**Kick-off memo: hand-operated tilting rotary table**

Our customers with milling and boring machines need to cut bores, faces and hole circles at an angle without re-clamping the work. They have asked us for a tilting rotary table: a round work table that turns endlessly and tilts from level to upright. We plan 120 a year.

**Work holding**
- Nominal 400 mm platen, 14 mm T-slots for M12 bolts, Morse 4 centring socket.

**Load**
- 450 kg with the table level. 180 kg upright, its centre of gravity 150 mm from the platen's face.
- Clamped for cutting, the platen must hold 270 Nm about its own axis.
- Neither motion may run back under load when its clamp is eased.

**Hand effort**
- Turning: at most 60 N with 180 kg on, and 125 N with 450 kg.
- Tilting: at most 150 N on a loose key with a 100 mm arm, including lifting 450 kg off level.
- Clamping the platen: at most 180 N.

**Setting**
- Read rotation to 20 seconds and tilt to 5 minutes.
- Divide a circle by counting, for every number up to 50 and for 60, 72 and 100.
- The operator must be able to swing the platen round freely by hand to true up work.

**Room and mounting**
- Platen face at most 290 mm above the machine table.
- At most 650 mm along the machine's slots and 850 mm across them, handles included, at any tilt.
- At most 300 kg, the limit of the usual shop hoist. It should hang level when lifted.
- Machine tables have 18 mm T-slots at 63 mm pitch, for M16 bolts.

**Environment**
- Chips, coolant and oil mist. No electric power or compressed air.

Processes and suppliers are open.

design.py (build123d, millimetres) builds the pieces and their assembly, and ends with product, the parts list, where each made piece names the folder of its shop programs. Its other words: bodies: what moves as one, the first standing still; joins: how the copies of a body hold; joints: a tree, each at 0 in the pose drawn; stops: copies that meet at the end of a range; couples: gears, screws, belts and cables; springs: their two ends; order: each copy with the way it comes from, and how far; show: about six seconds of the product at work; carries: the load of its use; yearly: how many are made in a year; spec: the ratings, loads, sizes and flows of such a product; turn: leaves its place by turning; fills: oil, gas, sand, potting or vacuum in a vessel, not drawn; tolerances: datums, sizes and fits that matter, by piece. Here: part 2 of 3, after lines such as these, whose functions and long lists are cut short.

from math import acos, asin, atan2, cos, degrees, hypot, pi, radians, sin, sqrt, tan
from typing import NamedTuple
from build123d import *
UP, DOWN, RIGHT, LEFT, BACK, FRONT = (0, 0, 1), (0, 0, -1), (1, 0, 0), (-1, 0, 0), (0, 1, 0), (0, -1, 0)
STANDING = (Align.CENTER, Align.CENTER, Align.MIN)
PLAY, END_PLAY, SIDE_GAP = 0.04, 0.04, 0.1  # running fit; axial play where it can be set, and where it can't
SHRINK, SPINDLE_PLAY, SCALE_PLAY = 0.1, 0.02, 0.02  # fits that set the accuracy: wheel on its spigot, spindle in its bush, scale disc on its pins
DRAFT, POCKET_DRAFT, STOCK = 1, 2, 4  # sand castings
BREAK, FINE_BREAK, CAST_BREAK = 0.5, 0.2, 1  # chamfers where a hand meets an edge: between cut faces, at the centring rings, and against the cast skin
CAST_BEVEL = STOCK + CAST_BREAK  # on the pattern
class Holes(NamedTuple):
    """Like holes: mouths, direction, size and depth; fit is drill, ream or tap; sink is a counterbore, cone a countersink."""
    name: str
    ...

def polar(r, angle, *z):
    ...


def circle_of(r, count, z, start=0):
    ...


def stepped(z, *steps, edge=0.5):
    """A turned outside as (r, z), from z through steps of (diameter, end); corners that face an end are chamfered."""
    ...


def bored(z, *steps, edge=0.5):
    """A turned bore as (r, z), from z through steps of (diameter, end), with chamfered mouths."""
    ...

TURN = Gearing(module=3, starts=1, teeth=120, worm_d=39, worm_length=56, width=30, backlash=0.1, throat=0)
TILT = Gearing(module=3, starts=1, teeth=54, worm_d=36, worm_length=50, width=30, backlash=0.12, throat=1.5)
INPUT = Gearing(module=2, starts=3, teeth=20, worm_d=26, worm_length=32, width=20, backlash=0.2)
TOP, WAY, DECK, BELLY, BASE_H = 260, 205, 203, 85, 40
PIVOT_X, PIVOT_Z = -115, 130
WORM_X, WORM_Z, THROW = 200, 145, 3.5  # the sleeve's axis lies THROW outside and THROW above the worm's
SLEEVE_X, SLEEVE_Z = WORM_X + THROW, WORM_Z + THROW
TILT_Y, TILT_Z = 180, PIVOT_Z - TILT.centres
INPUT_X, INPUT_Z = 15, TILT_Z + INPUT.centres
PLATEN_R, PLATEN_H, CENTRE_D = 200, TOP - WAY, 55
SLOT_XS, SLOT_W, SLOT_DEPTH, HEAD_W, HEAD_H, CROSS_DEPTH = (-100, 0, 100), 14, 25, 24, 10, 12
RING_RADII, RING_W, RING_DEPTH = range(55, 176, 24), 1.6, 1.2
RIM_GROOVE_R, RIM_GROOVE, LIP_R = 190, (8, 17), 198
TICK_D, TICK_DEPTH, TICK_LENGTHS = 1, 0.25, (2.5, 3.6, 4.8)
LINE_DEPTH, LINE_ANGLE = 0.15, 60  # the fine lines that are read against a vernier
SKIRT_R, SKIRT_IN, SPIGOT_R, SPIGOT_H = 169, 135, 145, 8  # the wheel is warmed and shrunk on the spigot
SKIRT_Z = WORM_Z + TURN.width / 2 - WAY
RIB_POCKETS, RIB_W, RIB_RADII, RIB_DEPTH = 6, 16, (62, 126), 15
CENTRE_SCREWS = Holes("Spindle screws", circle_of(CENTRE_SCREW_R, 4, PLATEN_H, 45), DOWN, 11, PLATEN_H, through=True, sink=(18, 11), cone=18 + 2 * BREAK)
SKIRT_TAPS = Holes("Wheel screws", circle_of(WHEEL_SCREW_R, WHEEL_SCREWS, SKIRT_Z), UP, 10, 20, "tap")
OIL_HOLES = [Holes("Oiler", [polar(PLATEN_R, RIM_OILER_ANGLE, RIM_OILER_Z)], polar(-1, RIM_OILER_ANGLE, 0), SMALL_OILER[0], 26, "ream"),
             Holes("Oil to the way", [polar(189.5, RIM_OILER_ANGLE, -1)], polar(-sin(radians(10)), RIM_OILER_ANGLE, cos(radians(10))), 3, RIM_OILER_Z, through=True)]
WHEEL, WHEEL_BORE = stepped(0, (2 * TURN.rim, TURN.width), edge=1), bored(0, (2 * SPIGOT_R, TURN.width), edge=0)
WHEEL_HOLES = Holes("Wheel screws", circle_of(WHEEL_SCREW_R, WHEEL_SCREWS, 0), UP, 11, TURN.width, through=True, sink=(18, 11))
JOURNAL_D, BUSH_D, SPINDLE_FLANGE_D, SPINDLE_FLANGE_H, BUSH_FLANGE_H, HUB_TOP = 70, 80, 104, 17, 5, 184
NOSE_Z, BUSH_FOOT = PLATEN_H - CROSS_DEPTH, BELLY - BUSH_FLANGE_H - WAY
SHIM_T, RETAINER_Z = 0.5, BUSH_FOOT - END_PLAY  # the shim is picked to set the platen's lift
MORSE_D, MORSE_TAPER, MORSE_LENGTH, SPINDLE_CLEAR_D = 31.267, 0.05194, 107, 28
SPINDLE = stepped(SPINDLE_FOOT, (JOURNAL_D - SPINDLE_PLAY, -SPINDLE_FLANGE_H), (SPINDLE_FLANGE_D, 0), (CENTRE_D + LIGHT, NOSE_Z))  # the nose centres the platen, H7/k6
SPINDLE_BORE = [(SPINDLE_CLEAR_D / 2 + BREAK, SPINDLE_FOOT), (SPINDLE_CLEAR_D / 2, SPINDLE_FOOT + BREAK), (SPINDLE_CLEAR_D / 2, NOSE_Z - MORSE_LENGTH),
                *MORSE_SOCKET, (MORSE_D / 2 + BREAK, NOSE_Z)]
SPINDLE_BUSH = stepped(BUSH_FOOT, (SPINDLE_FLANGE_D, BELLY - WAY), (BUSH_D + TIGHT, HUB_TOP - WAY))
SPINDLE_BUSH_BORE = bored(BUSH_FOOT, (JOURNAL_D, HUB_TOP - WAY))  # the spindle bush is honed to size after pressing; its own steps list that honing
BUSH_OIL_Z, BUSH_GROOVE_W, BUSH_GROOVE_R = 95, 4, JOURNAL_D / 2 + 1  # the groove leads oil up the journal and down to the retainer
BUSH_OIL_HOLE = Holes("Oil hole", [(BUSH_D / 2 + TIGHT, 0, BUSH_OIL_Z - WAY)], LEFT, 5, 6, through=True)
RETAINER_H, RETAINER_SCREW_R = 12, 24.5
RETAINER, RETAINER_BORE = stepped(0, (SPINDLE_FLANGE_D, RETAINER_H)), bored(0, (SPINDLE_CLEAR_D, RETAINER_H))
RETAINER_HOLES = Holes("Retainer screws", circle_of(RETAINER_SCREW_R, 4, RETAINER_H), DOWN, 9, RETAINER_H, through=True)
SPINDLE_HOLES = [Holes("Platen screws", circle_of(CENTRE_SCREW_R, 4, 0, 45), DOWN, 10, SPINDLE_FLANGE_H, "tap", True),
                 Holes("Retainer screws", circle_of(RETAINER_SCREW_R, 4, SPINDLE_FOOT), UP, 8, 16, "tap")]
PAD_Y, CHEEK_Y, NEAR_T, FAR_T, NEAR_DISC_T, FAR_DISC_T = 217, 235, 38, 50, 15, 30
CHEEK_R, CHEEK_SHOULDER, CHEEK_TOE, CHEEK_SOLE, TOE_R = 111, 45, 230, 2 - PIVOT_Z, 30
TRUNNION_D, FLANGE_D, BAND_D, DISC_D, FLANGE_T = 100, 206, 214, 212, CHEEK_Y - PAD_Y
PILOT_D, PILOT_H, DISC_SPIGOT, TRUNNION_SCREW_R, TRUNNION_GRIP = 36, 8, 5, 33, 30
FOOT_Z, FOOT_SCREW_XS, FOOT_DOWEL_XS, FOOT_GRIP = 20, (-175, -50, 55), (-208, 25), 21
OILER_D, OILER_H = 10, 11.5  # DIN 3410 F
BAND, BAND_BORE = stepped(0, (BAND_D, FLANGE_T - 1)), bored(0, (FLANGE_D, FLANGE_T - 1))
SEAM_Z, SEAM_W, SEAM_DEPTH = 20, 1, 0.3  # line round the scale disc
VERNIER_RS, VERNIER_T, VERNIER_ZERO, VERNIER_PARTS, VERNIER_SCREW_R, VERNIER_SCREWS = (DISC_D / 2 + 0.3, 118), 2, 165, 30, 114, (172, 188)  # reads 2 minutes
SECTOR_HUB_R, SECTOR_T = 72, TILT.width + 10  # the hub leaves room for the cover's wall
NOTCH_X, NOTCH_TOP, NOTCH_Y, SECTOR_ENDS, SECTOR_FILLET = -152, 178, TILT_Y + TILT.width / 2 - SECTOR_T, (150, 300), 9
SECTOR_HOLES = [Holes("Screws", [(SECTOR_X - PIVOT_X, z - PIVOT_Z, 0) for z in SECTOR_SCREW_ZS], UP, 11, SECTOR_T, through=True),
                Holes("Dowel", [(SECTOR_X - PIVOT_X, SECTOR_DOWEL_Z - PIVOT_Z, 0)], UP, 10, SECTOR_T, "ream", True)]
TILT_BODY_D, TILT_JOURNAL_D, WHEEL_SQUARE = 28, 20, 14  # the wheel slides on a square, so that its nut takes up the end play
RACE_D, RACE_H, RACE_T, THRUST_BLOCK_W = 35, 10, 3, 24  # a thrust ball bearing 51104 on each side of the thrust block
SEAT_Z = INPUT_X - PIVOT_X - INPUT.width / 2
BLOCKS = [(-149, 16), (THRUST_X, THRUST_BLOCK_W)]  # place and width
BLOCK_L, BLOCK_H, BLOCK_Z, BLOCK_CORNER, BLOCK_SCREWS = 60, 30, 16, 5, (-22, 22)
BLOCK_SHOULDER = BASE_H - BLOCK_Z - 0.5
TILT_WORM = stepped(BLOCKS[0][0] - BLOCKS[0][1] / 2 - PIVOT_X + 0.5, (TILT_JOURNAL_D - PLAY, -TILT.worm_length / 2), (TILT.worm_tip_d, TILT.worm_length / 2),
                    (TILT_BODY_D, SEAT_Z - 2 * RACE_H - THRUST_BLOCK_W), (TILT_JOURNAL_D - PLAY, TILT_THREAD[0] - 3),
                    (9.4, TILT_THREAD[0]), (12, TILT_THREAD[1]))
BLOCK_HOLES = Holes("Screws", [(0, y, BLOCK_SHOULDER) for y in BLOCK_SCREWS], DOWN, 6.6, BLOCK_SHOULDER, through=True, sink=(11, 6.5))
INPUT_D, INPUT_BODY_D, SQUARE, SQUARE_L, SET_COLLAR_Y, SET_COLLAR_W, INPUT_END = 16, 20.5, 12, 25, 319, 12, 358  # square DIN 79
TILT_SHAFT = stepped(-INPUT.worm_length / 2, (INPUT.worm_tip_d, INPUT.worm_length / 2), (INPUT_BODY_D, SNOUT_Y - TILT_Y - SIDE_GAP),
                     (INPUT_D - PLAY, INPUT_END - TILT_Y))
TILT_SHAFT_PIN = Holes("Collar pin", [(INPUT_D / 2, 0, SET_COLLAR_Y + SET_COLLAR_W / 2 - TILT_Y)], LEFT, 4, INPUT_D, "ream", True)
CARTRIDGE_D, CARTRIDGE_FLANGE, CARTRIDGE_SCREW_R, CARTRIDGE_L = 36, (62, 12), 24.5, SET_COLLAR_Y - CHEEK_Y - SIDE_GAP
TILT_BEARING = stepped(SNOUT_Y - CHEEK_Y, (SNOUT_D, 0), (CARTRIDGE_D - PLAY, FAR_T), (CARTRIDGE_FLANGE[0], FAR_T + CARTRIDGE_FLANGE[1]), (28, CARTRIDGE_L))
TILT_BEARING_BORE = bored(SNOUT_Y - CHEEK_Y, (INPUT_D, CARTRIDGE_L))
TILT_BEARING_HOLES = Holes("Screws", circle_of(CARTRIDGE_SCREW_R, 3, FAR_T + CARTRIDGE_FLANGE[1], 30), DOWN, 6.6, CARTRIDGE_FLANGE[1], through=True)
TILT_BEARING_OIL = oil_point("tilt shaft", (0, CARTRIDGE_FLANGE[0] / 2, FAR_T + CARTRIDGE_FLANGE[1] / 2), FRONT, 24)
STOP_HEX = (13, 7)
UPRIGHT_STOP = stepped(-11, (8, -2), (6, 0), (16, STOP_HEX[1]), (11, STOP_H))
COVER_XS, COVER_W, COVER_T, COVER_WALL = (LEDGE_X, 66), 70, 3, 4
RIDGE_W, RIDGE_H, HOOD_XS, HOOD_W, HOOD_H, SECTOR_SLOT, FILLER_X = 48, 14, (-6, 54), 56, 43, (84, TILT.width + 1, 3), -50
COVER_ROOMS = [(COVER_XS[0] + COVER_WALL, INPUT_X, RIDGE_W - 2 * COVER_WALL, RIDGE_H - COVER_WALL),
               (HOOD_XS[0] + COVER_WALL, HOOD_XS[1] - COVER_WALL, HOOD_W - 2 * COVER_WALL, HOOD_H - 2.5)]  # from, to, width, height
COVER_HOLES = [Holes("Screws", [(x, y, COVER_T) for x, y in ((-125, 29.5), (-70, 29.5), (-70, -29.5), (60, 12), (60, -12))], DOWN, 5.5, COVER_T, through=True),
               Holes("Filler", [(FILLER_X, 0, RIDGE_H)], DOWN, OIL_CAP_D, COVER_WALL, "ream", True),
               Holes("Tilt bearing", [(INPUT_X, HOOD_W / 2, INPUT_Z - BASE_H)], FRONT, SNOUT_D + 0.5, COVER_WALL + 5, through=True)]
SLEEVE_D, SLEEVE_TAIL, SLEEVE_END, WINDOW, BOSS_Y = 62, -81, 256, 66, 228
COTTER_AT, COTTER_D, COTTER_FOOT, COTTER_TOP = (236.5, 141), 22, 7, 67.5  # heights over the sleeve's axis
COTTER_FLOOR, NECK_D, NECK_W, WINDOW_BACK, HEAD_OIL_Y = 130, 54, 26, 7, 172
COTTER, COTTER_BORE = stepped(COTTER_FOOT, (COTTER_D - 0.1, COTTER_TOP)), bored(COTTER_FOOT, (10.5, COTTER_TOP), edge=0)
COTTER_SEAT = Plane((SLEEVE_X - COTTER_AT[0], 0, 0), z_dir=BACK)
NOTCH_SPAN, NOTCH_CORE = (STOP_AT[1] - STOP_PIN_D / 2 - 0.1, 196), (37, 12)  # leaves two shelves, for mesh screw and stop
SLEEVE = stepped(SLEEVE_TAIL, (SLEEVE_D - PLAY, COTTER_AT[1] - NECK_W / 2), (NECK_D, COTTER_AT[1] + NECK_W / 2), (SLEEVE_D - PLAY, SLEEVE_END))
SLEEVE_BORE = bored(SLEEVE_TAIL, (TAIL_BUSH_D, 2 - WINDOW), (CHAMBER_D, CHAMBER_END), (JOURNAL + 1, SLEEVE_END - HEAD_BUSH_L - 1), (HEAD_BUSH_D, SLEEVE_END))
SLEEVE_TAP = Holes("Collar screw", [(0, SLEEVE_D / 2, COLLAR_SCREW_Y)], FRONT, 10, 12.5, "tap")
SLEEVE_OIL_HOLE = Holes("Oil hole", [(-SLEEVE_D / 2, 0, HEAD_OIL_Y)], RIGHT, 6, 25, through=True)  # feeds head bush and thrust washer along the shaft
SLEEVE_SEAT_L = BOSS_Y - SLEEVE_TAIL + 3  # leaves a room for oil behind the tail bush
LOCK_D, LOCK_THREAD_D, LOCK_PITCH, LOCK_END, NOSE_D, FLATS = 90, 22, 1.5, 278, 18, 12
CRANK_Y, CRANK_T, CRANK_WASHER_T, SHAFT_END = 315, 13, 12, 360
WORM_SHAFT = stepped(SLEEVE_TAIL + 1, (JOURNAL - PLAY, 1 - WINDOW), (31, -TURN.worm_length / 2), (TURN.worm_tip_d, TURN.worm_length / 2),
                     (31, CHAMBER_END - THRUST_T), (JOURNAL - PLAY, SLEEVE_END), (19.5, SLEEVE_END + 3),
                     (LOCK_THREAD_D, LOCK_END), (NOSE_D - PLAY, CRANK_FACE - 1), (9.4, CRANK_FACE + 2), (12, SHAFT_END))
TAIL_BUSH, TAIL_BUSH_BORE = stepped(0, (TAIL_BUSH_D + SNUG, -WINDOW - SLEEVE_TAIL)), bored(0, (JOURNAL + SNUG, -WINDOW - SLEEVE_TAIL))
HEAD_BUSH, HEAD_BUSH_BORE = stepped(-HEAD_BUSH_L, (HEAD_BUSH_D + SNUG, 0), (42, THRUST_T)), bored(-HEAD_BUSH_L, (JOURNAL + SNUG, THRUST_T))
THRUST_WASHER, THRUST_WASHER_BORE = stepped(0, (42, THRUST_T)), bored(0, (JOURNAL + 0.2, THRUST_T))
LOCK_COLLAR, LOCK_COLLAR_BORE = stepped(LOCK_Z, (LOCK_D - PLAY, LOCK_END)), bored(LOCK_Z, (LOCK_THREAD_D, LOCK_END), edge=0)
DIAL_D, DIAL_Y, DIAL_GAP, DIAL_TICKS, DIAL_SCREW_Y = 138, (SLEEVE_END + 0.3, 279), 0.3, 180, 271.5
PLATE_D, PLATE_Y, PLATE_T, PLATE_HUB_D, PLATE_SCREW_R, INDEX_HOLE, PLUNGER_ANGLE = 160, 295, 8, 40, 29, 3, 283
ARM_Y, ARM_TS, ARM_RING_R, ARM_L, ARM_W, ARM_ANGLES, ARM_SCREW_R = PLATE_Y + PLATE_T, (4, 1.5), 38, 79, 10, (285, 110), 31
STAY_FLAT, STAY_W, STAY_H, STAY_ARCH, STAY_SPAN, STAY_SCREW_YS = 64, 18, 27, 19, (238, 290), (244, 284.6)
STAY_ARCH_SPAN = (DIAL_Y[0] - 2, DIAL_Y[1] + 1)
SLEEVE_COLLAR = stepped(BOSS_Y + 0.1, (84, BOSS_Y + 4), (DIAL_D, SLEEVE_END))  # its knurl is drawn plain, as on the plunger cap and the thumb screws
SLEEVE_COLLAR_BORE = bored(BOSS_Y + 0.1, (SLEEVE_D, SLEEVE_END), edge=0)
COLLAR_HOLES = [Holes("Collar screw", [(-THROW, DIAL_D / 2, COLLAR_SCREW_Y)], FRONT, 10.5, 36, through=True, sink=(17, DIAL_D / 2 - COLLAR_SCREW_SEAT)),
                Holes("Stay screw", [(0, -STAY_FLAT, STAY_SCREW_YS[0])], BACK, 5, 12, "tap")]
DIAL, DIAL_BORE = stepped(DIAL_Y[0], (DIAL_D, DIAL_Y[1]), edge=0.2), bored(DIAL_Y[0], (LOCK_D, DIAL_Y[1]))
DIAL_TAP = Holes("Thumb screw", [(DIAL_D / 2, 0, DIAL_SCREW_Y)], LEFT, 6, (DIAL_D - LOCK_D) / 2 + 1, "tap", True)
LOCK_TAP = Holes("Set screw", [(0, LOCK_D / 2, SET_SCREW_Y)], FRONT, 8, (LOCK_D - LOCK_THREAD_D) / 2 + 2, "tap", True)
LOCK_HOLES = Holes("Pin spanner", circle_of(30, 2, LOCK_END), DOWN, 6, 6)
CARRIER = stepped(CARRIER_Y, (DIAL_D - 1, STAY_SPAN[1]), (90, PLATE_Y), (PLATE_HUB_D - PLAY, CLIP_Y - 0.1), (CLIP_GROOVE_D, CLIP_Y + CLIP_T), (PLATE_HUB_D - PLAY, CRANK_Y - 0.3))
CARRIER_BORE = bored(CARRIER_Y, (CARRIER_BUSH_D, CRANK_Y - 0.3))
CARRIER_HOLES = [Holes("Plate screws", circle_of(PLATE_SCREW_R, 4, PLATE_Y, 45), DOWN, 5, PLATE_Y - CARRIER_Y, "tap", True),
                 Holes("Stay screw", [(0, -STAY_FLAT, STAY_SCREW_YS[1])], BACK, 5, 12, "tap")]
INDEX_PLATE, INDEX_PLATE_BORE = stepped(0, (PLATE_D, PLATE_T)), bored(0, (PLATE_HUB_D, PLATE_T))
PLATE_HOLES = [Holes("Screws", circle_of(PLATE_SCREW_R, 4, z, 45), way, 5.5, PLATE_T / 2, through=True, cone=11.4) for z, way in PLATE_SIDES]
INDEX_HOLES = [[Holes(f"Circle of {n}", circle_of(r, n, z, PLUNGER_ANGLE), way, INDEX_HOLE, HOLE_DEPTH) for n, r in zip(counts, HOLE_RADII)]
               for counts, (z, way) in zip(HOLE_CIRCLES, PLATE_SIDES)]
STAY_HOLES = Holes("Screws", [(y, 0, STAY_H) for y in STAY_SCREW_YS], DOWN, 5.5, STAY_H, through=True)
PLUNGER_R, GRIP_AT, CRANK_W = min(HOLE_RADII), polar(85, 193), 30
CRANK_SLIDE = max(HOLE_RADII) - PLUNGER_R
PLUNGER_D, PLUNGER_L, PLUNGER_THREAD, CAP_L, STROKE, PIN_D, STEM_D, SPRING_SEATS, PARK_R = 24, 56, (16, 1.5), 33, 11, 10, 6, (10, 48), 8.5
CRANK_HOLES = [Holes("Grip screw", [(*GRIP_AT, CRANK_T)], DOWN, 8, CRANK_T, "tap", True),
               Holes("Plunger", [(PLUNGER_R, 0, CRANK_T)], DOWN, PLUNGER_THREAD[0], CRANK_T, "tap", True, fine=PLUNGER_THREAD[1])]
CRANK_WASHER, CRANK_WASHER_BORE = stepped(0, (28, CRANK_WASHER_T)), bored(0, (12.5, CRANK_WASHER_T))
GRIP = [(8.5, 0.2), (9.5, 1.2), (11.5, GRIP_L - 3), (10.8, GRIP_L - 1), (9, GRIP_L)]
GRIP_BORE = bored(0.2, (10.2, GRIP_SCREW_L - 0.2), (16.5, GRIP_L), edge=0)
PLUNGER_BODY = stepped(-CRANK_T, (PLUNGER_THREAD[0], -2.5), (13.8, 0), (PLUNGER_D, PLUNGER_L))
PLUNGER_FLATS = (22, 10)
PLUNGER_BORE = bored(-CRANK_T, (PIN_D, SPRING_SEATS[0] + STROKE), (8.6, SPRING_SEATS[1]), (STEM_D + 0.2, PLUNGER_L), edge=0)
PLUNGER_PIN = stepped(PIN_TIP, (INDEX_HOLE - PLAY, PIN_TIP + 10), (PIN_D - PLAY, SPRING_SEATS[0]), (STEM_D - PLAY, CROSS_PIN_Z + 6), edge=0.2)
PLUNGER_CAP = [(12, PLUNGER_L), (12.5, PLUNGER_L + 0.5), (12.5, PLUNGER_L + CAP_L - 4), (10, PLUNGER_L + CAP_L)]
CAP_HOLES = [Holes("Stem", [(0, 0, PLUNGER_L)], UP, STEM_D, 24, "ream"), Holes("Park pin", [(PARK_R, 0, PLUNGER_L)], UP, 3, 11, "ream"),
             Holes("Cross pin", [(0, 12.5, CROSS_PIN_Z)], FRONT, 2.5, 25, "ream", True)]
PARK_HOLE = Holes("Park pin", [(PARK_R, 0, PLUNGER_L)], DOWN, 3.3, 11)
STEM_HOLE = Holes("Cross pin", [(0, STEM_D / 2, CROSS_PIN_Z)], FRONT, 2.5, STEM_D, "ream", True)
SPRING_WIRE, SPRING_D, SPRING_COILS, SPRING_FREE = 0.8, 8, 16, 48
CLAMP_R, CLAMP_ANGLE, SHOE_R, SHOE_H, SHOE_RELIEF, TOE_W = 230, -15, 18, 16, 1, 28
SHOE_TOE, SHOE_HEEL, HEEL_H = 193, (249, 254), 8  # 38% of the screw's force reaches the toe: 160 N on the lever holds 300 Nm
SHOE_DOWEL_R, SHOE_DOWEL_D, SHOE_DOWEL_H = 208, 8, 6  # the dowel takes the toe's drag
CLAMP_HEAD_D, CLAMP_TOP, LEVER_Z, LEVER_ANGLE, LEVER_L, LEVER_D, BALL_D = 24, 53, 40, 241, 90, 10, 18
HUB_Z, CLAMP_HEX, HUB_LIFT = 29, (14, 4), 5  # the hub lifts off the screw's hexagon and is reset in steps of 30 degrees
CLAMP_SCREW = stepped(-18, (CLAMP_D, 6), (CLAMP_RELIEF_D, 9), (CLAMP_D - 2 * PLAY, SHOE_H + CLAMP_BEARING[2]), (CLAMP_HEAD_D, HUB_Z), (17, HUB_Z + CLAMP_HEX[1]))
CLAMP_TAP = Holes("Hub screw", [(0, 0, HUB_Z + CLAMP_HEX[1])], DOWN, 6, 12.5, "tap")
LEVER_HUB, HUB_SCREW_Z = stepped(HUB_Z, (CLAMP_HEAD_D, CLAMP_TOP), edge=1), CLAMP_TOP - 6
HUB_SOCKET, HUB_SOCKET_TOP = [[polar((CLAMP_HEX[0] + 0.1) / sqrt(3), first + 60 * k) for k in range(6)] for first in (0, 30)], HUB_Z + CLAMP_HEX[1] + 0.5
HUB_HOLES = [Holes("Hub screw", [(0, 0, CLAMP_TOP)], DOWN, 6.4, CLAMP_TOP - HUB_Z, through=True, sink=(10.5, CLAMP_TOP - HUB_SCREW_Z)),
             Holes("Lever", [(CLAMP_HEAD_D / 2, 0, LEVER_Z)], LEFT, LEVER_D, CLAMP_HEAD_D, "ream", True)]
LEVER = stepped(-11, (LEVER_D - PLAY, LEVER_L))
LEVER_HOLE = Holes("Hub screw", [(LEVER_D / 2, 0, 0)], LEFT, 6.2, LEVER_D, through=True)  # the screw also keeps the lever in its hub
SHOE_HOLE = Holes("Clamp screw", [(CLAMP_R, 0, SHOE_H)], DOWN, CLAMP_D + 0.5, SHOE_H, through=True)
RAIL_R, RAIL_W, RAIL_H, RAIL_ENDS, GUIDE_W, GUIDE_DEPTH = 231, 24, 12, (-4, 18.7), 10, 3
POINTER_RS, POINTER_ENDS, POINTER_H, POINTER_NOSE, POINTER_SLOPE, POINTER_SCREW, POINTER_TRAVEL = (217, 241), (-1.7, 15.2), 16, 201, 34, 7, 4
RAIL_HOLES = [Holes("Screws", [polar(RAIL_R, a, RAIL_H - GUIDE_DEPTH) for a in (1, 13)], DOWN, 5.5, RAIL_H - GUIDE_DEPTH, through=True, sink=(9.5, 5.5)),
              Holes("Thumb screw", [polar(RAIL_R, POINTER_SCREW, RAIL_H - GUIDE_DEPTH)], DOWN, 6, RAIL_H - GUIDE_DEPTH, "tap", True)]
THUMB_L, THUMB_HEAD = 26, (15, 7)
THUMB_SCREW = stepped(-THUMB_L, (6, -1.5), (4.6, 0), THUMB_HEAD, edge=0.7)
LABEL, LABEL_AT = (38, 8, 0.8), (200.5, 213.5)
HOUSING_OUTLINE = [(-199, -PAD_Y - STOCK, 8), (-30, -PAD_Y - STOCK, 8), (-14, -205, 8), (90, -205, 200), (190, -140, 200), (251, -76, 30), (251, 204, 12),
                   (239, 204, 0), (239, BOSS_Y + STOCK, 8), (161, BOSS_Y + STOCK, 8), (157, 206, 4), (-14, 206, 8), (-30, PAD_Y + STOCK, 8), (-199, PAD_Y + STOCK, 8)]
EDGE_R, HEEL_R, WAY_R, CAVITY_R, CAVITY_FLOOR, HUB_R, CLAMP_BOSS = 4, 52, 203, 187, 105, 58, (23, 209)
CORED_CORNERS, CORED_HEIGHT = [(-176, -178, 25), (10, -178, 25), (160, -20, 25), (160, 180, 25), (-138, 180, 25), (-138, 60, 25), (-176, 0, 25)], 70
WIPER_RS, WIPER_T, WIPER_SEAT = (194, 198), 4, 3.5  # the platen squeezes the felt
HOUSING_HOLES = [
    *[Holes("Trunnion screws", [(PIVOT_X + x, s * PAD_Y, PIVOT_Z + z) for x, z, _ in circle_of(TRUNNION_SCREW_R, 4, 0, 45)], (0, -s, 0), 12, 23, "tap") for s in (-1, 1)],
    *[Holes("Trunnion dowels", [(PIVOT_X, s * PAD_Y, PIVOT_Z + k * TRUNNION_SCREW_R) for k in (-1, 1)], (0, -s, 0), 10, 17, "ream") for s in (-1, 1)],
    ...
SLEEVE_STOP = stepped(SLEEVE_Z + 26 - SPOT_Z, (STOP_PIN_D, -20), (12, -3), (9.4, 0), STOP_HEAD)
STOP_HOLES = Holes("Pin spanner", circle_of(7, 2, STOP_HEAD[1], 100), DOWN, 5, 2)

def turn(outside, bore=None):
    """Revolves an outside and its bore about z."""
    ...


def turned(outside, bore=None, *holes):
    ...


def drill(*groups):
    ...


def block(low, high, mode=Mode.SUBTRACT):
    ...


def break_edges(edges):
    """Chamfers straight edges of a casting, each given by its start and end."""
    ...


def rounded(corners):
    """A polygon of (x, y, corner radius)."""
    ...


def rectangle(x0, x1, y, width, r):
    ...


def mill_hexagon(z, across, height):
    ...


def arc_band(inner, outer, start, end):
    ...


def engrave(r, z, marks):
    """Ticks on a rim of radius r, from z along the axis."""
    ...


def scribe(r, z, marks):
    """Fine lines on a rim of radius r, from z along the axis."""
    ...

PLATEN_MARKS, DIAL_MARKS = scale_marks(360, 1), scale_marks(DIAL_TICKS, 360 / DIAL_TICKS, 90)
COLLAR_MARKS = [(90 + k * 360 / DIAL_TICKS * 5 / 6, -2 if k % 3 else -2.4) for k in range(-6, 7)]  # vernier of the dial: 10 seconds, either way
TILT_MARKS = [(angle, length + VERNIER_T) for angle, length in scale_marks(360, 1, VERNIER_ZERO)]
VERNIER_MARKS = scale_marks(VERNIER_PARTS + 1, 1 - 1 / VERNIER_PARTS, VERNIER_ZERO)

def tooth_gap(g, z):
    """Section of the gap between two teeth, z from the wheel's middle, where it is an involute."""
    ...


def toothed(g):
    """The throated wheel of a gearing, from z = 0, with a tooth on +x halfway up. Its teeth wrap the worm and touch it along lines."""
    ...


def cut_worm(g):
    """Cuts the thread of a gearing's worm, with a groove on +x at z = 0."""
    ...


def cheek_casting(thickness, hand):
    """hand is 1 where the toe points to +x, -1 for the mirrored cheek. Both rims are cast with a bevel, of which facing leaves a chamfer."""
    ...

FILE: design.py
def cheek_holes(thickness, hand):
    oiler = [(0, CHEEK_R, thickness / 2)]
    holes = [Holes("Foot screws", [(hand * (x - PIVOT_X), FOOT_Z - PIVOT_Z, thickness) for x in FOOT_SCREW_XS], DOWN, 17.5, thickness, through=True, sink=(25, thickness - FOOT_GRIP), cone=25 + 2 * BREAK),
             Holes("Dowels", [(hand * (x - PIVOT_X), FOOT_Z - PIVOT_Z, thickness) for x in FOOT_DOWEL_XS], DOWN, 10, thickness, "ream", True, cone=10 + 2 * BREAK),
             Holes("Oiler", oiler, FRONT, OILER_D, OILER_H + 2, "ream"),
             Holes("Oil way", oiler, FRONT, 7, CHEEK_R - TRUNNION_D / 2 + 1, through=True)]
    if hand < 0:
        places = [(PIVOT_X - INPUT_X + x, INPUT_Z - PIVOT_Z + y, thickness) for x, y, _ in TILT_BEARING_HOLES.places]
        holes.append(Holes("Tilt bearing screws", places, DOWN, 6, 16, "tap"))
        holes.append(Holes("Vernier screws", [polar(VERNIER_SCREW_R, a, thickness) for a in VERNIER_SCREWS], DOWN, 3, 8, "tap"))
    return holes


def cheek(thickness, hand):
    with BuildPart() as piece:
        add(cheek_casting(thickness, hand))
        block((-CHEEK_TOE, -PIVOT_Z, 0), (CHEEK_TOE, PIVOT_Z, thickness), Mode.INTERSECT)
        add(turned(bored(0, (TRUNNION_D, thickness), edge=1)), mode=Mode.SUBTRACT)
        if hand < 0:
            with Locations((PIVOT_X - INPUT_X, INPUT_Z - PIVOT_Z)):
                Hole(CARTRIDGE_D / 2)
        drill(*cheek_holes(thickness, hand))
    return piece.part


def make_near_cheek():
    return cheek(NEAR_T, 1)


def make_far_cheek():
    return cheek(FAR_T, -1)


def trunnion(thickness):
    """Outside and holes of the trunnion for a cheek; it ends short of the end disc, so that the lock bolt squeezes the cheek. Its flange is faced to suit the base."""
    end = FLANGE_T + thickness - DISC_SPIGOT - 1
    return (stepped(-PILOT_H, (PILOT_D - PLAY / 2, 0), (FLANGE_D + 0.1, FLANGE_T - END_PLAY / 2), (TRUNNION_D - 2 * PLAY, end)), None,
            Holes("Flange screws", circle_of(TRUNNION_SCREW_R, 4, end, 45), DOWN, 13.5, end, through=True, sink=(20, end - TRUNNION_GRIP)),
            Holes("Dowels", circle_of(TRUNNION_SCREW_R, 2, end, 90), DOWN, 10, end, "ream", True),
            Holes("Lock bolt", [(0, 0, end)], DOWN, 20, 32, "tap"))


def make_near_trunnion():
    return turned(*trunnion(NEAR_T))


def make_far_trunnion():
    return turned(*trunnion(FAR_T))


def make_trunnion_ring():
    return turned(BAND, BAND_BORE)


def end_disc(thickness, play=PLAY):
    return (stepped(-DISC_SPIGOT, (TRUNNION_D - 0.2, 0), (DISC_D, thickness)), bored(-DISC_SPIGOT, (21, thickness), edge=0),
            Holes("Dowels", circle_of(TRUNNION_SCREW_R, 2, thickness, 90), DOWN, 10 + play, DISC_SPIGOT + thickness, "ream", True, cone=10 + 2 * BREAK))  # the disc slides on them


def make_end_disc():
    return turned(*end_disc(NEAR_DISC_T))


SEAM = [(DISC_D / 2, SEAM_Z - SEAM_DEPTH), (DISC_D / 2 - SEAM_DEPTH, SEAM_Z), (DISC_D / 2 - SEAM_DEPTH, SEAM_Z + SEAM_W), (DISC_D / 2, SEAM_Z + SEAM_W + SEAM_DEPTH)]
SCALE_DISC = sorted(end_disc(FAR_DISC_T)[0] + SEAM, key=lambda p: p[1])


def make_scale_disc():
    with BuildPart() as disc:
        add(turned(SCALE_DISC, *end_disc(FAR_DISC_T, SCALE_PLAY)[1:]))
        scribe(DISC_D / 2, 0, TILT_MARKS)
    return disc.part


def vernier_outline():
    with BuildSketch(mode=Mode.PRIVATE) as outline:
        add(arc_band(*VERNIER_RS, VERNIER_ZERO - 1.5, VERNIER_MARKS[-1][0] + 1.5))
        fillet(outline.vertices(), 1)
        for a in VERNIER_SCREWS:  # slots, to zero it once the table is level
            SlotArc(Edge.make_three_point_arc(*[polar(VERNIER_SCREW_R, a + s) for s in (-1, 0, 1)]), 3.4, mode=Mode.SUBTRACT)
    return outline.sketch


def make_vernier():
    half = 2 * LINE_DEPTH * tan(radians(LINE_ANGLE / 2))
    with BuildPart() as vernier:
        extrude(vernier_outline(), VERNIER_T, dir=UP)
        for angle, length in VERNIER_MARKS:
            with BuildSketch(Plane(polar(VERNIER_RS[0] - 0.5, angle, VERNIER_T), UP, polar(1, angle, 0))):
                Polygon((-LINE_DEPTH, 0), (LINE_DEPTH, -half), (LINE_DEPTH, half), align=None)
            extrude(amount=length, mode=Mode.SUBTRACT)
    return vernier.part


def sector_outline(radius):
    with BuildSketch(mode=Mode.PRIVATE) as outline:
        add(arc_band(20, radius, *SECTOR_ENDS))
        with Locations((NOTCH_X - PIVOT_X, BELLY - PIVOT_Z)):  # it wraps the housing's corner
            RectangleRounded(2 * radius, 2 * radius, SECTOR_FILLET, align=Align.MIN, mode=Mode.SUBTRACT)
    return outline.sketch


def make_tilt_sector():
    with BuildPart() as sector:
        add(toothed(TILT))
        extrude(sector_outline(TILT.rim + 1), 2 * TILT.width, both=True, mode=Mode.INTERSECT)
        extrude(sector_outline(SECTOR_HUB_R), SECTOR_T, dir=UP)
        drill(*SECTOR_HOLES)
    return sector.part


def make_tilt_worm():
    with BuildPart() as worm:
        turn(TILT_WORM)
        cut_worm(TILT)
        with BuildSketch(Plane.XY.offset(SEAT_Z - 1)):
            Circle(TILT_JOURNAL_D)
            Rectangle(WHEEL_SQUARE - 2 * PLAY, WHEEL_SQUARE - 2 * PLAY, mode=Mode.SUBTRACT)
        extrude(amount=INPUT.width, mode=Mode.SUBTRACT)
    return worm.part


def make_tilt_wheel():
    with BuildPart() as wheel:
        add(toothed(INPUT))
        Box(WHEEL_SQUARE, WHEEL_SQUARE, INPUT.width, align=STANDING, mode=Mode.SUBTRACT)
    return wheel.part


def block_bore(width):
    return Holes("Bearing", [(width / 2, 0, TILT_Z - BLOCK_Z)], LEFT, TILT_JOURNAL_D, width, "ream", True)


def bearing_block(width):
    with BuildPart() as piece:
        with BuildSketch():
            RectangleRounded(width, BLOCK_L, BLOCK_CORNER)
        extrude(amount=BLOCK_SHOULDER)
        Box(width, BLOCK_H, BLOCK_H, align=STANDING)
        drill(BLOCK_HOLES, block_bore(width))
    return piece.part


def make_bearing_block():
    return bearing_block(BLOCKS[0][1])


def make_thrust_block():
    return bearing_block(THRUST_BLOCK_W)


def cover_tiers():
    """Outline and height of flange, ridge and hood."""
    side = [(COVER_XS[0], RIDGE_W / 2, 4), (HOOD_XS[0] - 30, RIDGE_W / 2, 20), (HOOD_XS[0] - 5, HOOD_W / 2, 20), (HOOD_XS[1], HOOD_W / 2, 8)]
    return [(rounded(rectangle(*COVER_XS, 0, COVER_W, 4)), COVER_T), (rounded([(x, -y, r) for x, y, r in side] + side[::-1]), RIDGE_H),
            (rounded(rectangle(*HOOD_XS, 0, HOOD_W, 8)), HOOD_H)]


def make_gear_cover():
    with BuildPart() as cover:
        for outline, height in cover_tiers():
            extrude(outline, height)
        for x0, x1, width, height in COVER_ROOMS:
            extrude(rounded(rectangle(x0, x1, 0, width, 6)), height, mode=Mode.SUBTRACT)
        with BuildSketch():
            with Locations((PIVOT_X, 0)):
                RectangleRounded(*SECTOR_SLOT)
        extrude(amount=RIDGE_H, mode=Mode.SUBTRACT)
        drill(*COVER_HOLES)
    return cover.part


def make_tilt_shaft():
    end = INPUT_END - TILT_Y
    with BuildPart() as shaft:
        turn(TILT_SHAFT)
        cut_worm(INPUT)
        with BuildSketch(Plane.XY.offset(end)):
            Circle(INPUT_D)
            Rectangle(SQUARE, SQUARE, mode=Mode.SUBTRACT)
        extrude(amount=-SQUARE_L, mode=Mode.SUBTRACT)
        drill(TILT_SHAFT_PIN)
    return shaft.part


def make_tilt_bearing():
    return turned(TILT_BEARING, TILT_BEARING_BORE, TILT_BEARING_HOLES, *TILT_BEARING_OIL)


def make_upright_stop():
    with BuildPart() as stop:
        turn(UPRIGHT_STOP)
        mill_hexagon(0, *STOP_HEX)
    return stop.part


# ---- Housing ----

def housing_body():
    """The outside of the casting, drafted both ways from the parting."""
    parting, sole = Plane.XY.offset(SLEEVE_Z), BELLY - STOCK
    with BuildPart() as body:
        outline = parting * rounded(HOUSING_OUTLINE)
        extrude(outline, SLEEVE_Z - sole, taper=DRAFT)
        mirror(about=parting, mode=Mode.REPLACE)
        extrude(outline, DECK - SLEEVE_Z, taper=DRAFT)
        fillet(body.edges().group_by(Axis.Z)[-1], EDGE_R)
        chamfer(body.edges().group_by(Axis.Z)[0], CAST_BEVEL)
        for at, r, top in (((0, 0), WAY_R, WAY + STOCK), (COTTER_AT, *CLAMP_BOSS)):
            foot, head = (r - tan(radians(DRAFT)) * abs(z - SLEEVE_Z) for z in (sole + CAST_BEVEL, top))
            with Locations(at):
                add(turned([(foot - CAST_BEVEL, sole), (foot, sole + CAST_BEVEL), (r, SLEEVE_Z), (head, top)]))
        with BuildSketch(Plane.XY.offset(DECK - 1)):  # pad under the rail and the clamp shoe
            add(arc_band(CAVITY_R, RAIL_R + RAIL_W / 2 + 1, CLAMP_ANGLE, RAIL_ENDS[1] + 0.5))
        extrude(amount=WAY + STOCK - DECK + 1, dir=UP, taper=DRAFT)
        with BuildSketch(Plane.XY.offset(DECK - 1)):
            with Locations(polar(SHOE_HEEL[1] - SHOE_R, CLAMP_ANGLE)):
                Circle(SHOE_R + 1)
        extrude(amount=WAY + STOCK - DECK + 1, taper=DRAFT)
        for side, bevel in enumerate((CAST_BEVEL, CAST_BREAK)):  # the way with its pads, and the clamp boss
            chamfer(body.faces().group_by(Axis.Z)[-1].sort_by(Axis.X)[side].edges(), bevel)
        with BuildSketch(Plane.XZ):  # the heel is rounded to swing clear of the base
            add(rounded([(-WAY_R - 0.5, sole - 0.5, HEEL_R + STOCK), (300, sole - 0.5, 0), (300, TOP, 0), (-WAY_R - 0.5, TOP, 0)]))
        extrude(amount=CHEEK_Y + STOCK, both=True, mode=Mode.INTERSECT)
        with BuildSketch(Plane.XY.offset(sole)):  # the sector's notch is cast as far as the parting
            with Locations((NOTCH_X - STOCK, NOTCH_Y + STOCK)):
                RectangleRounded(80, 80, 8, align=(Align.MAX, Align.MIN))
        extrude(amount=SLEEVE_Z - sole - 1, taper=POCKET_DRAFT, mode=Mode.SUBTRACT)
    return body.part


def housing_core(prints=1):
    """The room for the wheel, the spindle and the sleeve, and in the corners."""
    top, hub, r = WAY + STOCK + prints, HUB_TOP + STOCK, BUSH_D / 2 - STOCK
    with BuildPart() as core:
        with BuildSketch(Plane.XZ):
            add(rounded([(0, BELLY - STOCK - prints, 0), (r, BELLY - STOCK - prints, 0), (r, hub, 0), (HUB_R, hub, 4), (HUB_R, CAVITY_FLOOR, 10),
                         (CAVITY_R, CAVITY_FLOOR, 20), (CAVITY_R, top, 0), (0, top, 0)]))
        revolve(axis=Axis.Z)
        with BuildPart() as corners:
            extrude(Pos(Z=CAVITY_FLOOR + 5) * rounded(CORED_CORNERS), CORED_HEIGHT)
            fillet(corners.edges().filter_by(Plane.XY), 8)
            Cylinder(2 * HUB_R, TOP, align=STANDING, mode=Mode.SUBTRACT)
        with Locations(Plane((SLEEVE_X, SLEEVE_TAIL + STOCK, SLEEVE_Z), z_dir=BACK)):
            Cylinder(SLEEVE_D / 2 - STOCK, BOSS_Y - SLEEVE_TAIL + prints, align=STANDING)
    return core.part


SECTOR_NOTCH = [(NOTCH_TOP, -WAY_R - 20, 0), (NOTCH_TOP, NOTCH_X, 6), (BELLY + 10, NOTCH_X, 0), (BELLY - 20, NOTCH_X + 30, 0), (BELLY - 20, -WAY_R - 20, 0)]  # z, x


def notch_edges():
    """Start and end of the open edges of the sector's notch."""
    x = HOUSING_OUTLINE[0][0]
    return [((x, NOTCH_Y, PIVOT_Z), (x, NOTCH_Y, NOTCH_TOP)), ((x, NOTCH_Y, NOTCH_TOP), (x, PAD_Y, NOTCH_TOP))]


def make_housing():
    with BuildPart() as housing:
        add(housing_body())
        add(housing_core(), mode=Mode.SUBTRACT)
        block((-300, -PAD_Y, BELLY), (300, BOSS_Y, TOP), Mode.INTERSECT)
        block((-300, PAD_Y, 0), (0, 300, TOP))
        block((-300, -300, WAY), (WAY_R + 4, 300, TOP))
        block((0, -300, WAY), (300, 100, TOP))
        with BuildSketch(Plane.XY.offset(HUB_TOP)):
            Circle(HUB_R + 2)
        with BuildSketch(Plane.XY.offset(WAY - WIPER_SEAT)):
            Circle(WIPER_RS[1])
            Circle(WIPER_RS[0], mode=Mode.SUBTRACT)
        with BuildSketch():
            Circle(BUSH_D / 2)
        extrude(amount=TOP, mode=Mode.SUBTRACT)
        with BuildSketch(Plane.ZX.offset(NOTCH_Y)):
            add(rounded(SECTOR_NOTCH))
        extrude(amount=PAD_Y - NOTCH_Y, mode=Mode.SUBTRACT)
        with Locations(Plane((SLEEVE_X, BOSS_Y, SLEEVE_Z), z_dir=FRONT)):
            Cylinder(SLEEVE_D / 2, SLEEVE_SEAT_L, align=STANDING, mode=Mode.SUBTRACT)
        with Locations(*[Plane((PIVOT_X, s * PAD_Y, PIVOT_Z), z_dir=(0, -s, 0)) for s in (-1, 1)]):
            Cylinder(PILOT_D / 2, PILOT_H + 1, align=STANDING, mode=Mode.SUBTRACT)
        drill(*HOUSING_HOLES)
        break_edges(notch_edges())
    return housing.part


def make_wiper():
    with BuildPart() as wiper:
        Cylinder(WIPER_RS[1], WIPER_T, align=STANDING)
        Hole(WIPER_RS[0])
    return wiper.part


def make_label():
    with BuildPart() as label:
        with BuildSketch():
            RectangleRounded(*LABEL[:2], 1)
        extrude(amount=LABEL[2])
    return label.part


# ---- Platen ----

PLATEN = [(SPIGOT_R - 1, SKIRT_Z - SPIGOT_H), (SPIGOT_R + SHRINK / 2, SKIRT_Z - SPIGOT_H + 1), (SPIGOT_R + SHRINK / 2, SKIRT_Z), (SKIRT_R, SKIRT_Z), (SKIRT_R, 0), (LIP_R, 0),
          (LIP_R, RIM_GROOVE[0] - BREAK), (LIP_R - BREAK, RIM_GROOVE[0]), (RIM_GROOVE_R, RIM_GROOVE[0]), (RIM_GROOVE_R, RIM_GROOVE[1]),
          (PLATEN_R - BREAK, RIM_GROOVE[1]), (PLATEN_R, RIM_GROOVE[1] + BREAK), (PLATEN_R, PLATEN_H - BREAK), (PLATEN_R - BREAK, PLATEN_H)]
PLATEN_BORE = [(SKIRT_IN, SKIRT_Z - SPIGOT_H), (SKIRT_IN, 0), *bored(0, (CENTRE_D, PLATEN_H))]


def face_groove(middle, edge, *side):
    """Section of a groove in the platen's face, from one side as (half width, z); its mouth is chamfered."""
    half = side[-1][0]
    side = [*side, (half, PLATEN_H - edge), (half + 2 * edge, PLATEN_H + edge)]
    return [(middle + u, z) for u, z in side] + [(middle - u, z) for u, z in side[::-1]]


def t_slot(x):
    floor = PLATEN_H - SLOT_DEPTH
    return face_groove(x, BREAK, (HEAD_W / 2, floor), (HEAD_W / 2, floor + HEAD_H), (SLOT_W / 2, floor + HEAD_H))


RINGS = [face_groove(r, FINE_BREAK, (RING_W / 2, PLATEN_H - RING_DEPTH)) for r in RING_RADII]


def platen_pockets():
    """The cast hollows between the ribs under the platen."""
    with BuildPart() as pockets:
        with BuildSketch(Plane.XY.offset(-STOCK)) as plan:
            Circle(RIB_RADII[1])
            Circle(RIB_RADII[0], mode=Mode.SUBTRACT)
            with PolarLocations(RIB_RADII[1], RIB_POCKETS):
                Rectangle(2 * RIB_RADII[1], RIB_W, mode=Mode.SUBTRACT)
            fillet(plan.vertices(), 10)
        extrude(amount=RIB_DEPTH + STOCK, taper=POCKET_DRAFT)
        fillet(pockets.edges().group_by(Axis.Z)[-1], 5)
    return pockets.part


def make_platen():
    with BuildPart() as platen:
        turn(PLATEN, PLATEN_BORE)
        add(platen_pockets(), mode=Mode.SUBTRACT)
        with BuildSketch(Plane.XZ):  # centring rings
            for section in RINGS:
                Polygon(*section, align=None)
        revolve(axis=Axis.Z, mode=Mode.SUBTRACT)
        with BuildSketch(Plane.XZ):  # the slots' ends and crossings are eased with a file, and drawn square
            for x in SLOT_XS:
                Polygon(*t_slot(x), align=None)
        extrude(amount=PLATEN_R + 1, both=True, mode=Mode.SUBTRACT)
        with BuildSketch(Plane.YZ):  # cross slot
            Polygon(*face_groove(0, BREAK, (SLOT_W / 2, PLATEN_H - CROSS_DEPTH)), align=None)
        extrude(amount=PLATEN_R + 1, both=True, mode=Mode.SUBTRACT)
        drill(CENTRE_SCREWS, SKIRT_TAPS, *OIL_HOLES)
        engrave(PLATEN_R, RIM_GROOVE[1], PLATEN_MARKS)
    return platen.part


def make_spindle():
    return turned(SPINDLE, SPINDLE_BORE, *SPINDLE_HOLES)


def make_spindle_bush():
    with BuildPart() as bush:
        add(turned(SPINDLE_BUSH, SPINDLE_BUSH_BORE, BUSH_OIL_HOLE))
        block((0, -BUSH_GROOVE_W / 2, BUSH_FOOT), (BUSH_GROOVE_R, BUSH_GROOVE_W / 2, 0))
    return bush.part


def make_retainer():
    return turned(RETAINER, RETAINER_BORE, RETAINER_HOLES)


def shim_outline():
    with BuildSketch(mode=Mode.PRIVATE) as outline:
        Circle(JOURNAL_D / 2 - 1)
        Circle(SPINDLE_CLEAR_D / 2 + 1, mode=Mode.SUBTRACT)
        with PolarLocations(RETAINER_SCREW_R, 4):
            Circle(RETAINER_HOLES.d / 2, mode=Mode.SUBTRACT)
    return outline.sketch


def make_retainer_shim():
    with BuildPart() as shim:
        extrude(shim_outline(), SHIM_T)
    return shim.part


def make_worm_wheel():
    twist = degrees(tan(radians(TURN.helix)) / TURN.radius)  # hobbed across at the worm's lead angle, with no throat: the hobber has no radial feed
    sections = [Pos(Z=TURN.width / 2 + z) * Rot(Z=twist * z) * tooth_gap(TURN, 0) for z in (-TURN.width / 2 - 1, TURN.width / 2 + 1)]
    with BuildPart() as wheel:
        turn(WHEEL, WHEEL_BORE)
        with PolarLocations(0, TURN.teeth, 180 / TURN.teeth):
            add(Solid.make_loft(sections), mode=Mode.SUBTRACT)
        drill(WHEEL_HOLES)
    return wheel.part


# ---- Worm and eccentric ----

def make_eccentric_sleeve():
    with BuildPart() as sleeve:
        turn(SLEEVE)
        with Locations((THROW, -THROW)):
            add(turned(SLEEVE_BORE), mode=Mode.SUBTRACT)
        with Locations(Rot(Z=45) * Pos(X=-WINDOW_BACK)):  # window for the wheel, in and out of mesh, with room to take up wear
            Box(SLEEVE_D, 2 * SLEEVE_D, 2 * WINDOW, align=(Align.MIN, Align.CENTER, Align.CENTER), mode=Mode.SUBTRACT)
        block((-SLEEVE_D, NOTCH_CORE[1], NOTCH_SPAN[0]), (SLEEVE_D, SLEEVE_D, NOTCH_SPAN[1]))
        with BuildSketch(Plane.ZX):
            with Locations(*[(sum(NOTCH_SPAN) / 2, s * (NOTCH_CORE[0] + SLEEVE_D) / 2) for s in (-1, 1)]):
                RectangleRounded(NOTCH_SPAN[1] - NOTCH_SPAN[0], SLEEVE_D, 6)
        extrude(amount=SLEEVE_D, mode=Mode.SUBTRACT)
        drill(SLEEVE_TAP, SLEEVE_OIL_HOLE)
    return sleeve.part


def make_worm_shaft():
    with BuildPart() as shaft:
        turn(WORM_SHAFT)
        cut_worm(TURN)
        with BuildSketch(Plane.XY.offset(CRANK_Y)):  # flats for the crank
            Circle(NOSE_D)
            Rectangle(3 * NOSE_D, FLATS, rotation=PLUNGER_ANGLE, mode=Mode.SUBTRACT)
        extrude(amount=CRANK_T, mode=Mode.SUBTRACT)
    return shaft.part


def make_tail_bush():
    return turned(TAIL_BUSH, TAIL_BUSH_BORE)


def make_head_bush():
    return turned(HEAD_BUSH, HEAD_BUSH_BORE)


def make_thrust_washer():
    return turned(THRUST_WASHER, THRUST_WASHER_BORE)


def make_lock_collar():
    return turned(LOCK_COLLAR, LOCK_COLLAR_BORE, LOCK_TAP, LOCK_HOLES)


def make_sleeve_stop():
    return turned(SLEEVE_STOP, None, STOP_HOLES)


def make_cotter():
    with BuildPart() as cotter:
        turn(COTTER, COTTER_BORE)
        with Locations(COTTER_SEAT):  # its scallop beds on the sleeve's neck
            Cylinder(NECK_D / 2, NECK_W, mode=Mode.SUBTRACT)
    return cotter.part


def stay_slot():
    block((-STAY_W / 2 - PLAY, -DIAL_D, BOSS_Y), (STAY_W / 2 + PLAY, -STAY_FLAT, PLATE_Y))


def make_sleeve_collar():
    with BuildPart() as collar:
        turn(SLEEVE_COLLAR)
        with Locations((-THROW, THROW)):
            add(turned(SLEEVE_COLLAR_BORE), mode=Mode.SUBTRACT)
        stay_slot()
        drill(*COLLAR_HOLES)
        scribe(DIAL_D / 2, SLEEVE_END, COLLAR_MARKS)
    return collar.part


# ---- Dial, index plate and crank ----

def make_dial():
    with BuildPart() as dial:
        add(turned(DIAL, DIAL_BORE, DIAL_TAP))
        scribe(DIAL_D / 2, DIAL_Y[0], DIAL_MARKS)
    return dial.part


def make_thumb_screw():
    with BuildPart() as screw:
        turn(THUMB_SCREW)
        with Locations(Plane((0, 0, THUMB_HEAD[1]), z_dir=DOWN)):  # dished head
            Cone(5, 0, 5 * tan(radians(30)), align=STANDING, mode=Mode.SUBTRACT)
    return screw.part


def make_plate_carrier():
    with BuildPart() as carrier:
        turn(CARRIER, CARRIER_BORE)
        stay_slot()
        drill(*CARRIER_HOLES)
    return carrier.part


def make_carrier_stay():  # bridges the dial and keeps the index plate from turning
    with BuildPart() as stay:
        block((STAY_SPAN[0], -STAY_W / 2, 0), (STAY_SPAN[1], STAY_W / 2, STAY_H), Mode.ADD)
        block((STAY_ARCH_SPAN[0], -STAY_W, 0), (STAY_ARCH_SPAN[1], STAY_W, STAY_ARCH))
        drill(STAY_HOLES)
    return stay.part


def make_index_plate():
    return turned(INDEX_PLATE, INDEX_PLATE_BORE, *PLATE_HOLES, *INDEX_HOLES[0], *INDEX_HOLES[1])


def arm_outline(side):
    """A sector arm: a ring, and a blade whose working edge lies on +x."""
    with BuildSketch(mode=Mode.PRIVATE) as outline:
        Circle(ARM_RING_R)
        with Locations((ARM_L / 2, side * ARM_W / 2)):
            RectangleRounded(ARM_L, ARM_W, 2)
        Circle(PLATE_HUB_D / 2 + 0.15, mode=Mode.SUBTRACT)
        if side < 0:  # slot for the lock screw
            SlotArc(Edge.make_three_point_arc(*[polar(ARM_SCREW_R, a) for a in (90, 180, 270)]), 3.3, mode=Mode.SUBTRACT)
    return outline.sketch


ARM_TAP = Holes("Lock screw", [(0, ARM_SCREW_R, ARM_TS[0])], DOWN, 3, ARM_TS[0], "tap", True)


def make_inner_sector_arm():
    with BuildPart() as arm:
        extrude(arm_outline(1), ARM_TS[0])
        drill(ARM_TAP)
    return arm.part


def make_outer_sector_arm():
    with BuildPart() as arm:
        extrude(arm_outline(-1), ARM_TS[1])
    return arm.part


def crank_outline():
    with BuildSketch(mode=Mode.PRIVATE) as outline:
        knee = (-CRANK_SLIDE, 0)
        for end in ((PLUNGER_R, 0), GRIP_AT):
            SlotCenterPoint(((knee[0] + end[0]) / 2, end[1] / 2), end, CRANK_W)
        fillet(outline.vertices().sort_by_distance((knee[0] + 3, -CRANK_W / 2))[0], 60)
    return outline.sketch


def make_crank():
    with BuildPart() as crank:
        with BuildSketch():
            add(crank_outline())
            with Locations((-CRANK_SLIDE / 2, 0)):
                SlotCenterToCenter(CRANK_SLIDE + 14, FLATS + 0.1, mode=Mode.SUBTRACT)
        extrude(amount=CRANK_T)
        drill(*CRANK_HOLES)
    return crank.part


def make_crank_washer():
    return turned(CRANK_WASHER, CRANK_WASHER_BORE)

def make_grip():
    return turned(GRIP, GRIP_BORE)


def make_plunger_body():
    with BuildPart() as body:
        add(turned(PLUNGER_BODY, PLUNGER_BORE, PARK_HOLE))
        with BuildSketch():
            Circle(PLUNGER_D)
            Rectangle(3 * PLUNGER_D, PLUNGER_FLATS[0], mode=Mode.SUBTRACT)
        extrude(amount=PLUNGER_FLATS[1], mode=Mode.SUBTRACT)
    return body.part


def make_plunger_pin():
    return turned(PLUNGER_PIN, None, STEM_HOLE)


def make_plunger_cap():
    return turned(PLUNGER_CAP, None, *CAP_HOLES)


def make_plunger_spring():  # a coil, drawn as the tube that it fills
    return tube(SPRING_D - 2 * SPRING_WIRE, SPRING_D, SPRING_SEATS[1] - SPRING_SEATS[0])


# ---- Platen clamp and pointer ----

def shoe_outline():
    with BuildSketch(mode=Mode.PRIVATE) as outline:
        with BuildLine():
            heel = CenterArc((SHOE_HEEL[1] - SHOE_R, 0), SHOE_R, -95, 190)
            Polyline(heel @ 1, (SHOE_TOE, TOE_W / 2), (SHOE_TOE, -TOE_W / 2), heel @ 0)
        make_face()
    return outline.sketch


def shoe_guide():
    with BuildSketch(mode=Mode.PRIVATE) as slot:
        SlotCenterPoint((LIP_R, 0), (SHOE_DOWEL_R + 1, 0), SHOE_DOWEL_D + PLAY)
    return slot.sketch


def make_clamp_shoe():
    with BuildPart() as shoe:
        extrude(shoe_outline(), SHOE_H)
        block((0, -SHOE_R, 0), (LIP_R + 0.5, SHOE_R, RIM_GROOVE[0]))  # the toe lies in the rim's groove
        block((0, -2 * SHOE_R, 0), (SHOE_HEEL[0], 2 * SHOE_R, SHOE_RELIEF))
        block((SHOE_HEEL[0], -SHOE_R, HEEL_H), (SHOE_HEEL[1] + 1, SHOE_R, SHOE_H))
        extrude(shoe_guide(), SHOE_DOWEL_H + 0.5, mode=Mode.SUBTRACT)
        drill(SHOE_HOLE)
    return shoe.part


def make_clamp_screw():
    with BuildPart() as screw:
        add(turned(CLAMP_SCREW, None, CLAMP_TAP))
        mill_hexagon(HUB_Z, *CLAMP_HEX)
    return screw.part


def make_lever_hub():
    with BuildPart() as hub:
        add(turned(LEVER_HUB, None, *HUB_HOLES))
        with BuildSketch():  # twelve-point socket
            for corners in HUB_SOCKET:
                Polygon(*corners, align=None)
        extrude(amount=HUB_SOCKET_TOP, mode=Mode.SUBTRACT)
    return hub.part


def make_clamp_lever():
    with BuildPart() as lever:
        add(turned(LEVER, None, LEVER_HOLE))
        with Locations((0, 0, LEVER_L)):
            Sphere(BALL_D / 2)
    return lever.part


def make_pointer_rail():
    with BuildPart() as rail:
        extrude(arc_band(RAIL_R - RAIL_W / 2, RAIL_R + RAIL_W / 2, *RAIL_ENDS), RAIL_H, dir=UP)
        with BuildSketch(Plane.XY.offset(RAIL_H)):
            add(arc_band(RAIL_R - GUIDE_W / 2, RAIL_R + GUIDE_W / 2, RAIL_ENDS[0] - 1, RAIL_ENDS[1] + 1))
        extrude(amount=-GUIDE_DEPTH, mode=Mode.SUBTRACT)
        drill(*RAIL_HOLES)
    return rail.part


def pointer_outline():
    with BuildSketch(mode=Mode.PRIVATE) as outline:
        with BuildLine():
            back = CenterArc((0, 0), POINTER_RS[1], POINTER_ENDS[0], POINTER_ENDS[1] - POINTER_ENDS[0])
            front = CenterArc((0, 0), POINTER_RS[0], POINTER_ENDS[1], 3 - POINTER_ENDS[1])
            Line(back @ 1, front @ 0)
            Polyline(front @ 1, (POINTER_NOSE, 3), (POINTER_NOSE, (back @ 0).Y), back @ 0)
        make_face()
        fillet(outline.vertices().sort_by_distance(front @ 1)[0], 6)
    return outline.sketch


def pointer_slot():
    with BuildSketch(mode=Mode.PRIVATE) as slot:
        SlotArc(Edge.make_three_point_arc(*[polar(RAIL_R, POINTER_SCREW + s * POINTER_TRAVEL) for s in (-1, 0, 1)]), 6.2)
    return slot.sketch


POINTER_BEVEL = Plane((POINTER_RS[0], 0, POINTER_H)).rotated((0, -POINTER_SLOPE, 0))


def make_pointer():
    with BuildPart() as pointer:
        extrude(pointer_outline(), POINTER_H, dir=UP)
        with BuildSketch():  # tongue in the rail's groove
            add(pointer_outline())
            add(arc_band(RAIL_R - GUIDE_W / 2 + 0.1, RAIL_R + GUIDE_W / 2 - 0.1, *RAIL_ENDS), mode=Mode.INTERSECT)
        extrude(amount=0.5 - GUIDE_DEPTH)
        extrude(pointer_slot(), POINTER_H, both=True, mode=Mode.SUBTRACT)
        with BuildSketch(POINTER_BEVEL):
            with Locations((-10, 0)):
                SlotCenterToCenter(44, 20, rotation=90)
        extrude(amount=POINTER_H, mode=Mode.SUBTRACT)
        with BuildSketch(POINTER_BEVEL):  # index line
            with Locations((-12, 0)):
                SlotOverall(20, 1)
        extrude(amount=-TICK_DEPTH, mode=Mode.SUBTRACT)
    return pointer.part


# ---- Standard parts ----

def socket(z, across, depth):
    with BuildSketch(Plane.XY.offset(z), mode=Mode.PRIVATE) as key:
        RegularPolygon(across / 2, 6, major_radius=False)
    extrude(key.sketch, -depth, mode=Mode.SUBTRACT)


def tube(bore, outside, length):
    return turned([(outside / 2, 0), (outside / 2, length)], [(bore / 2, 0), (bore / 2, length)])
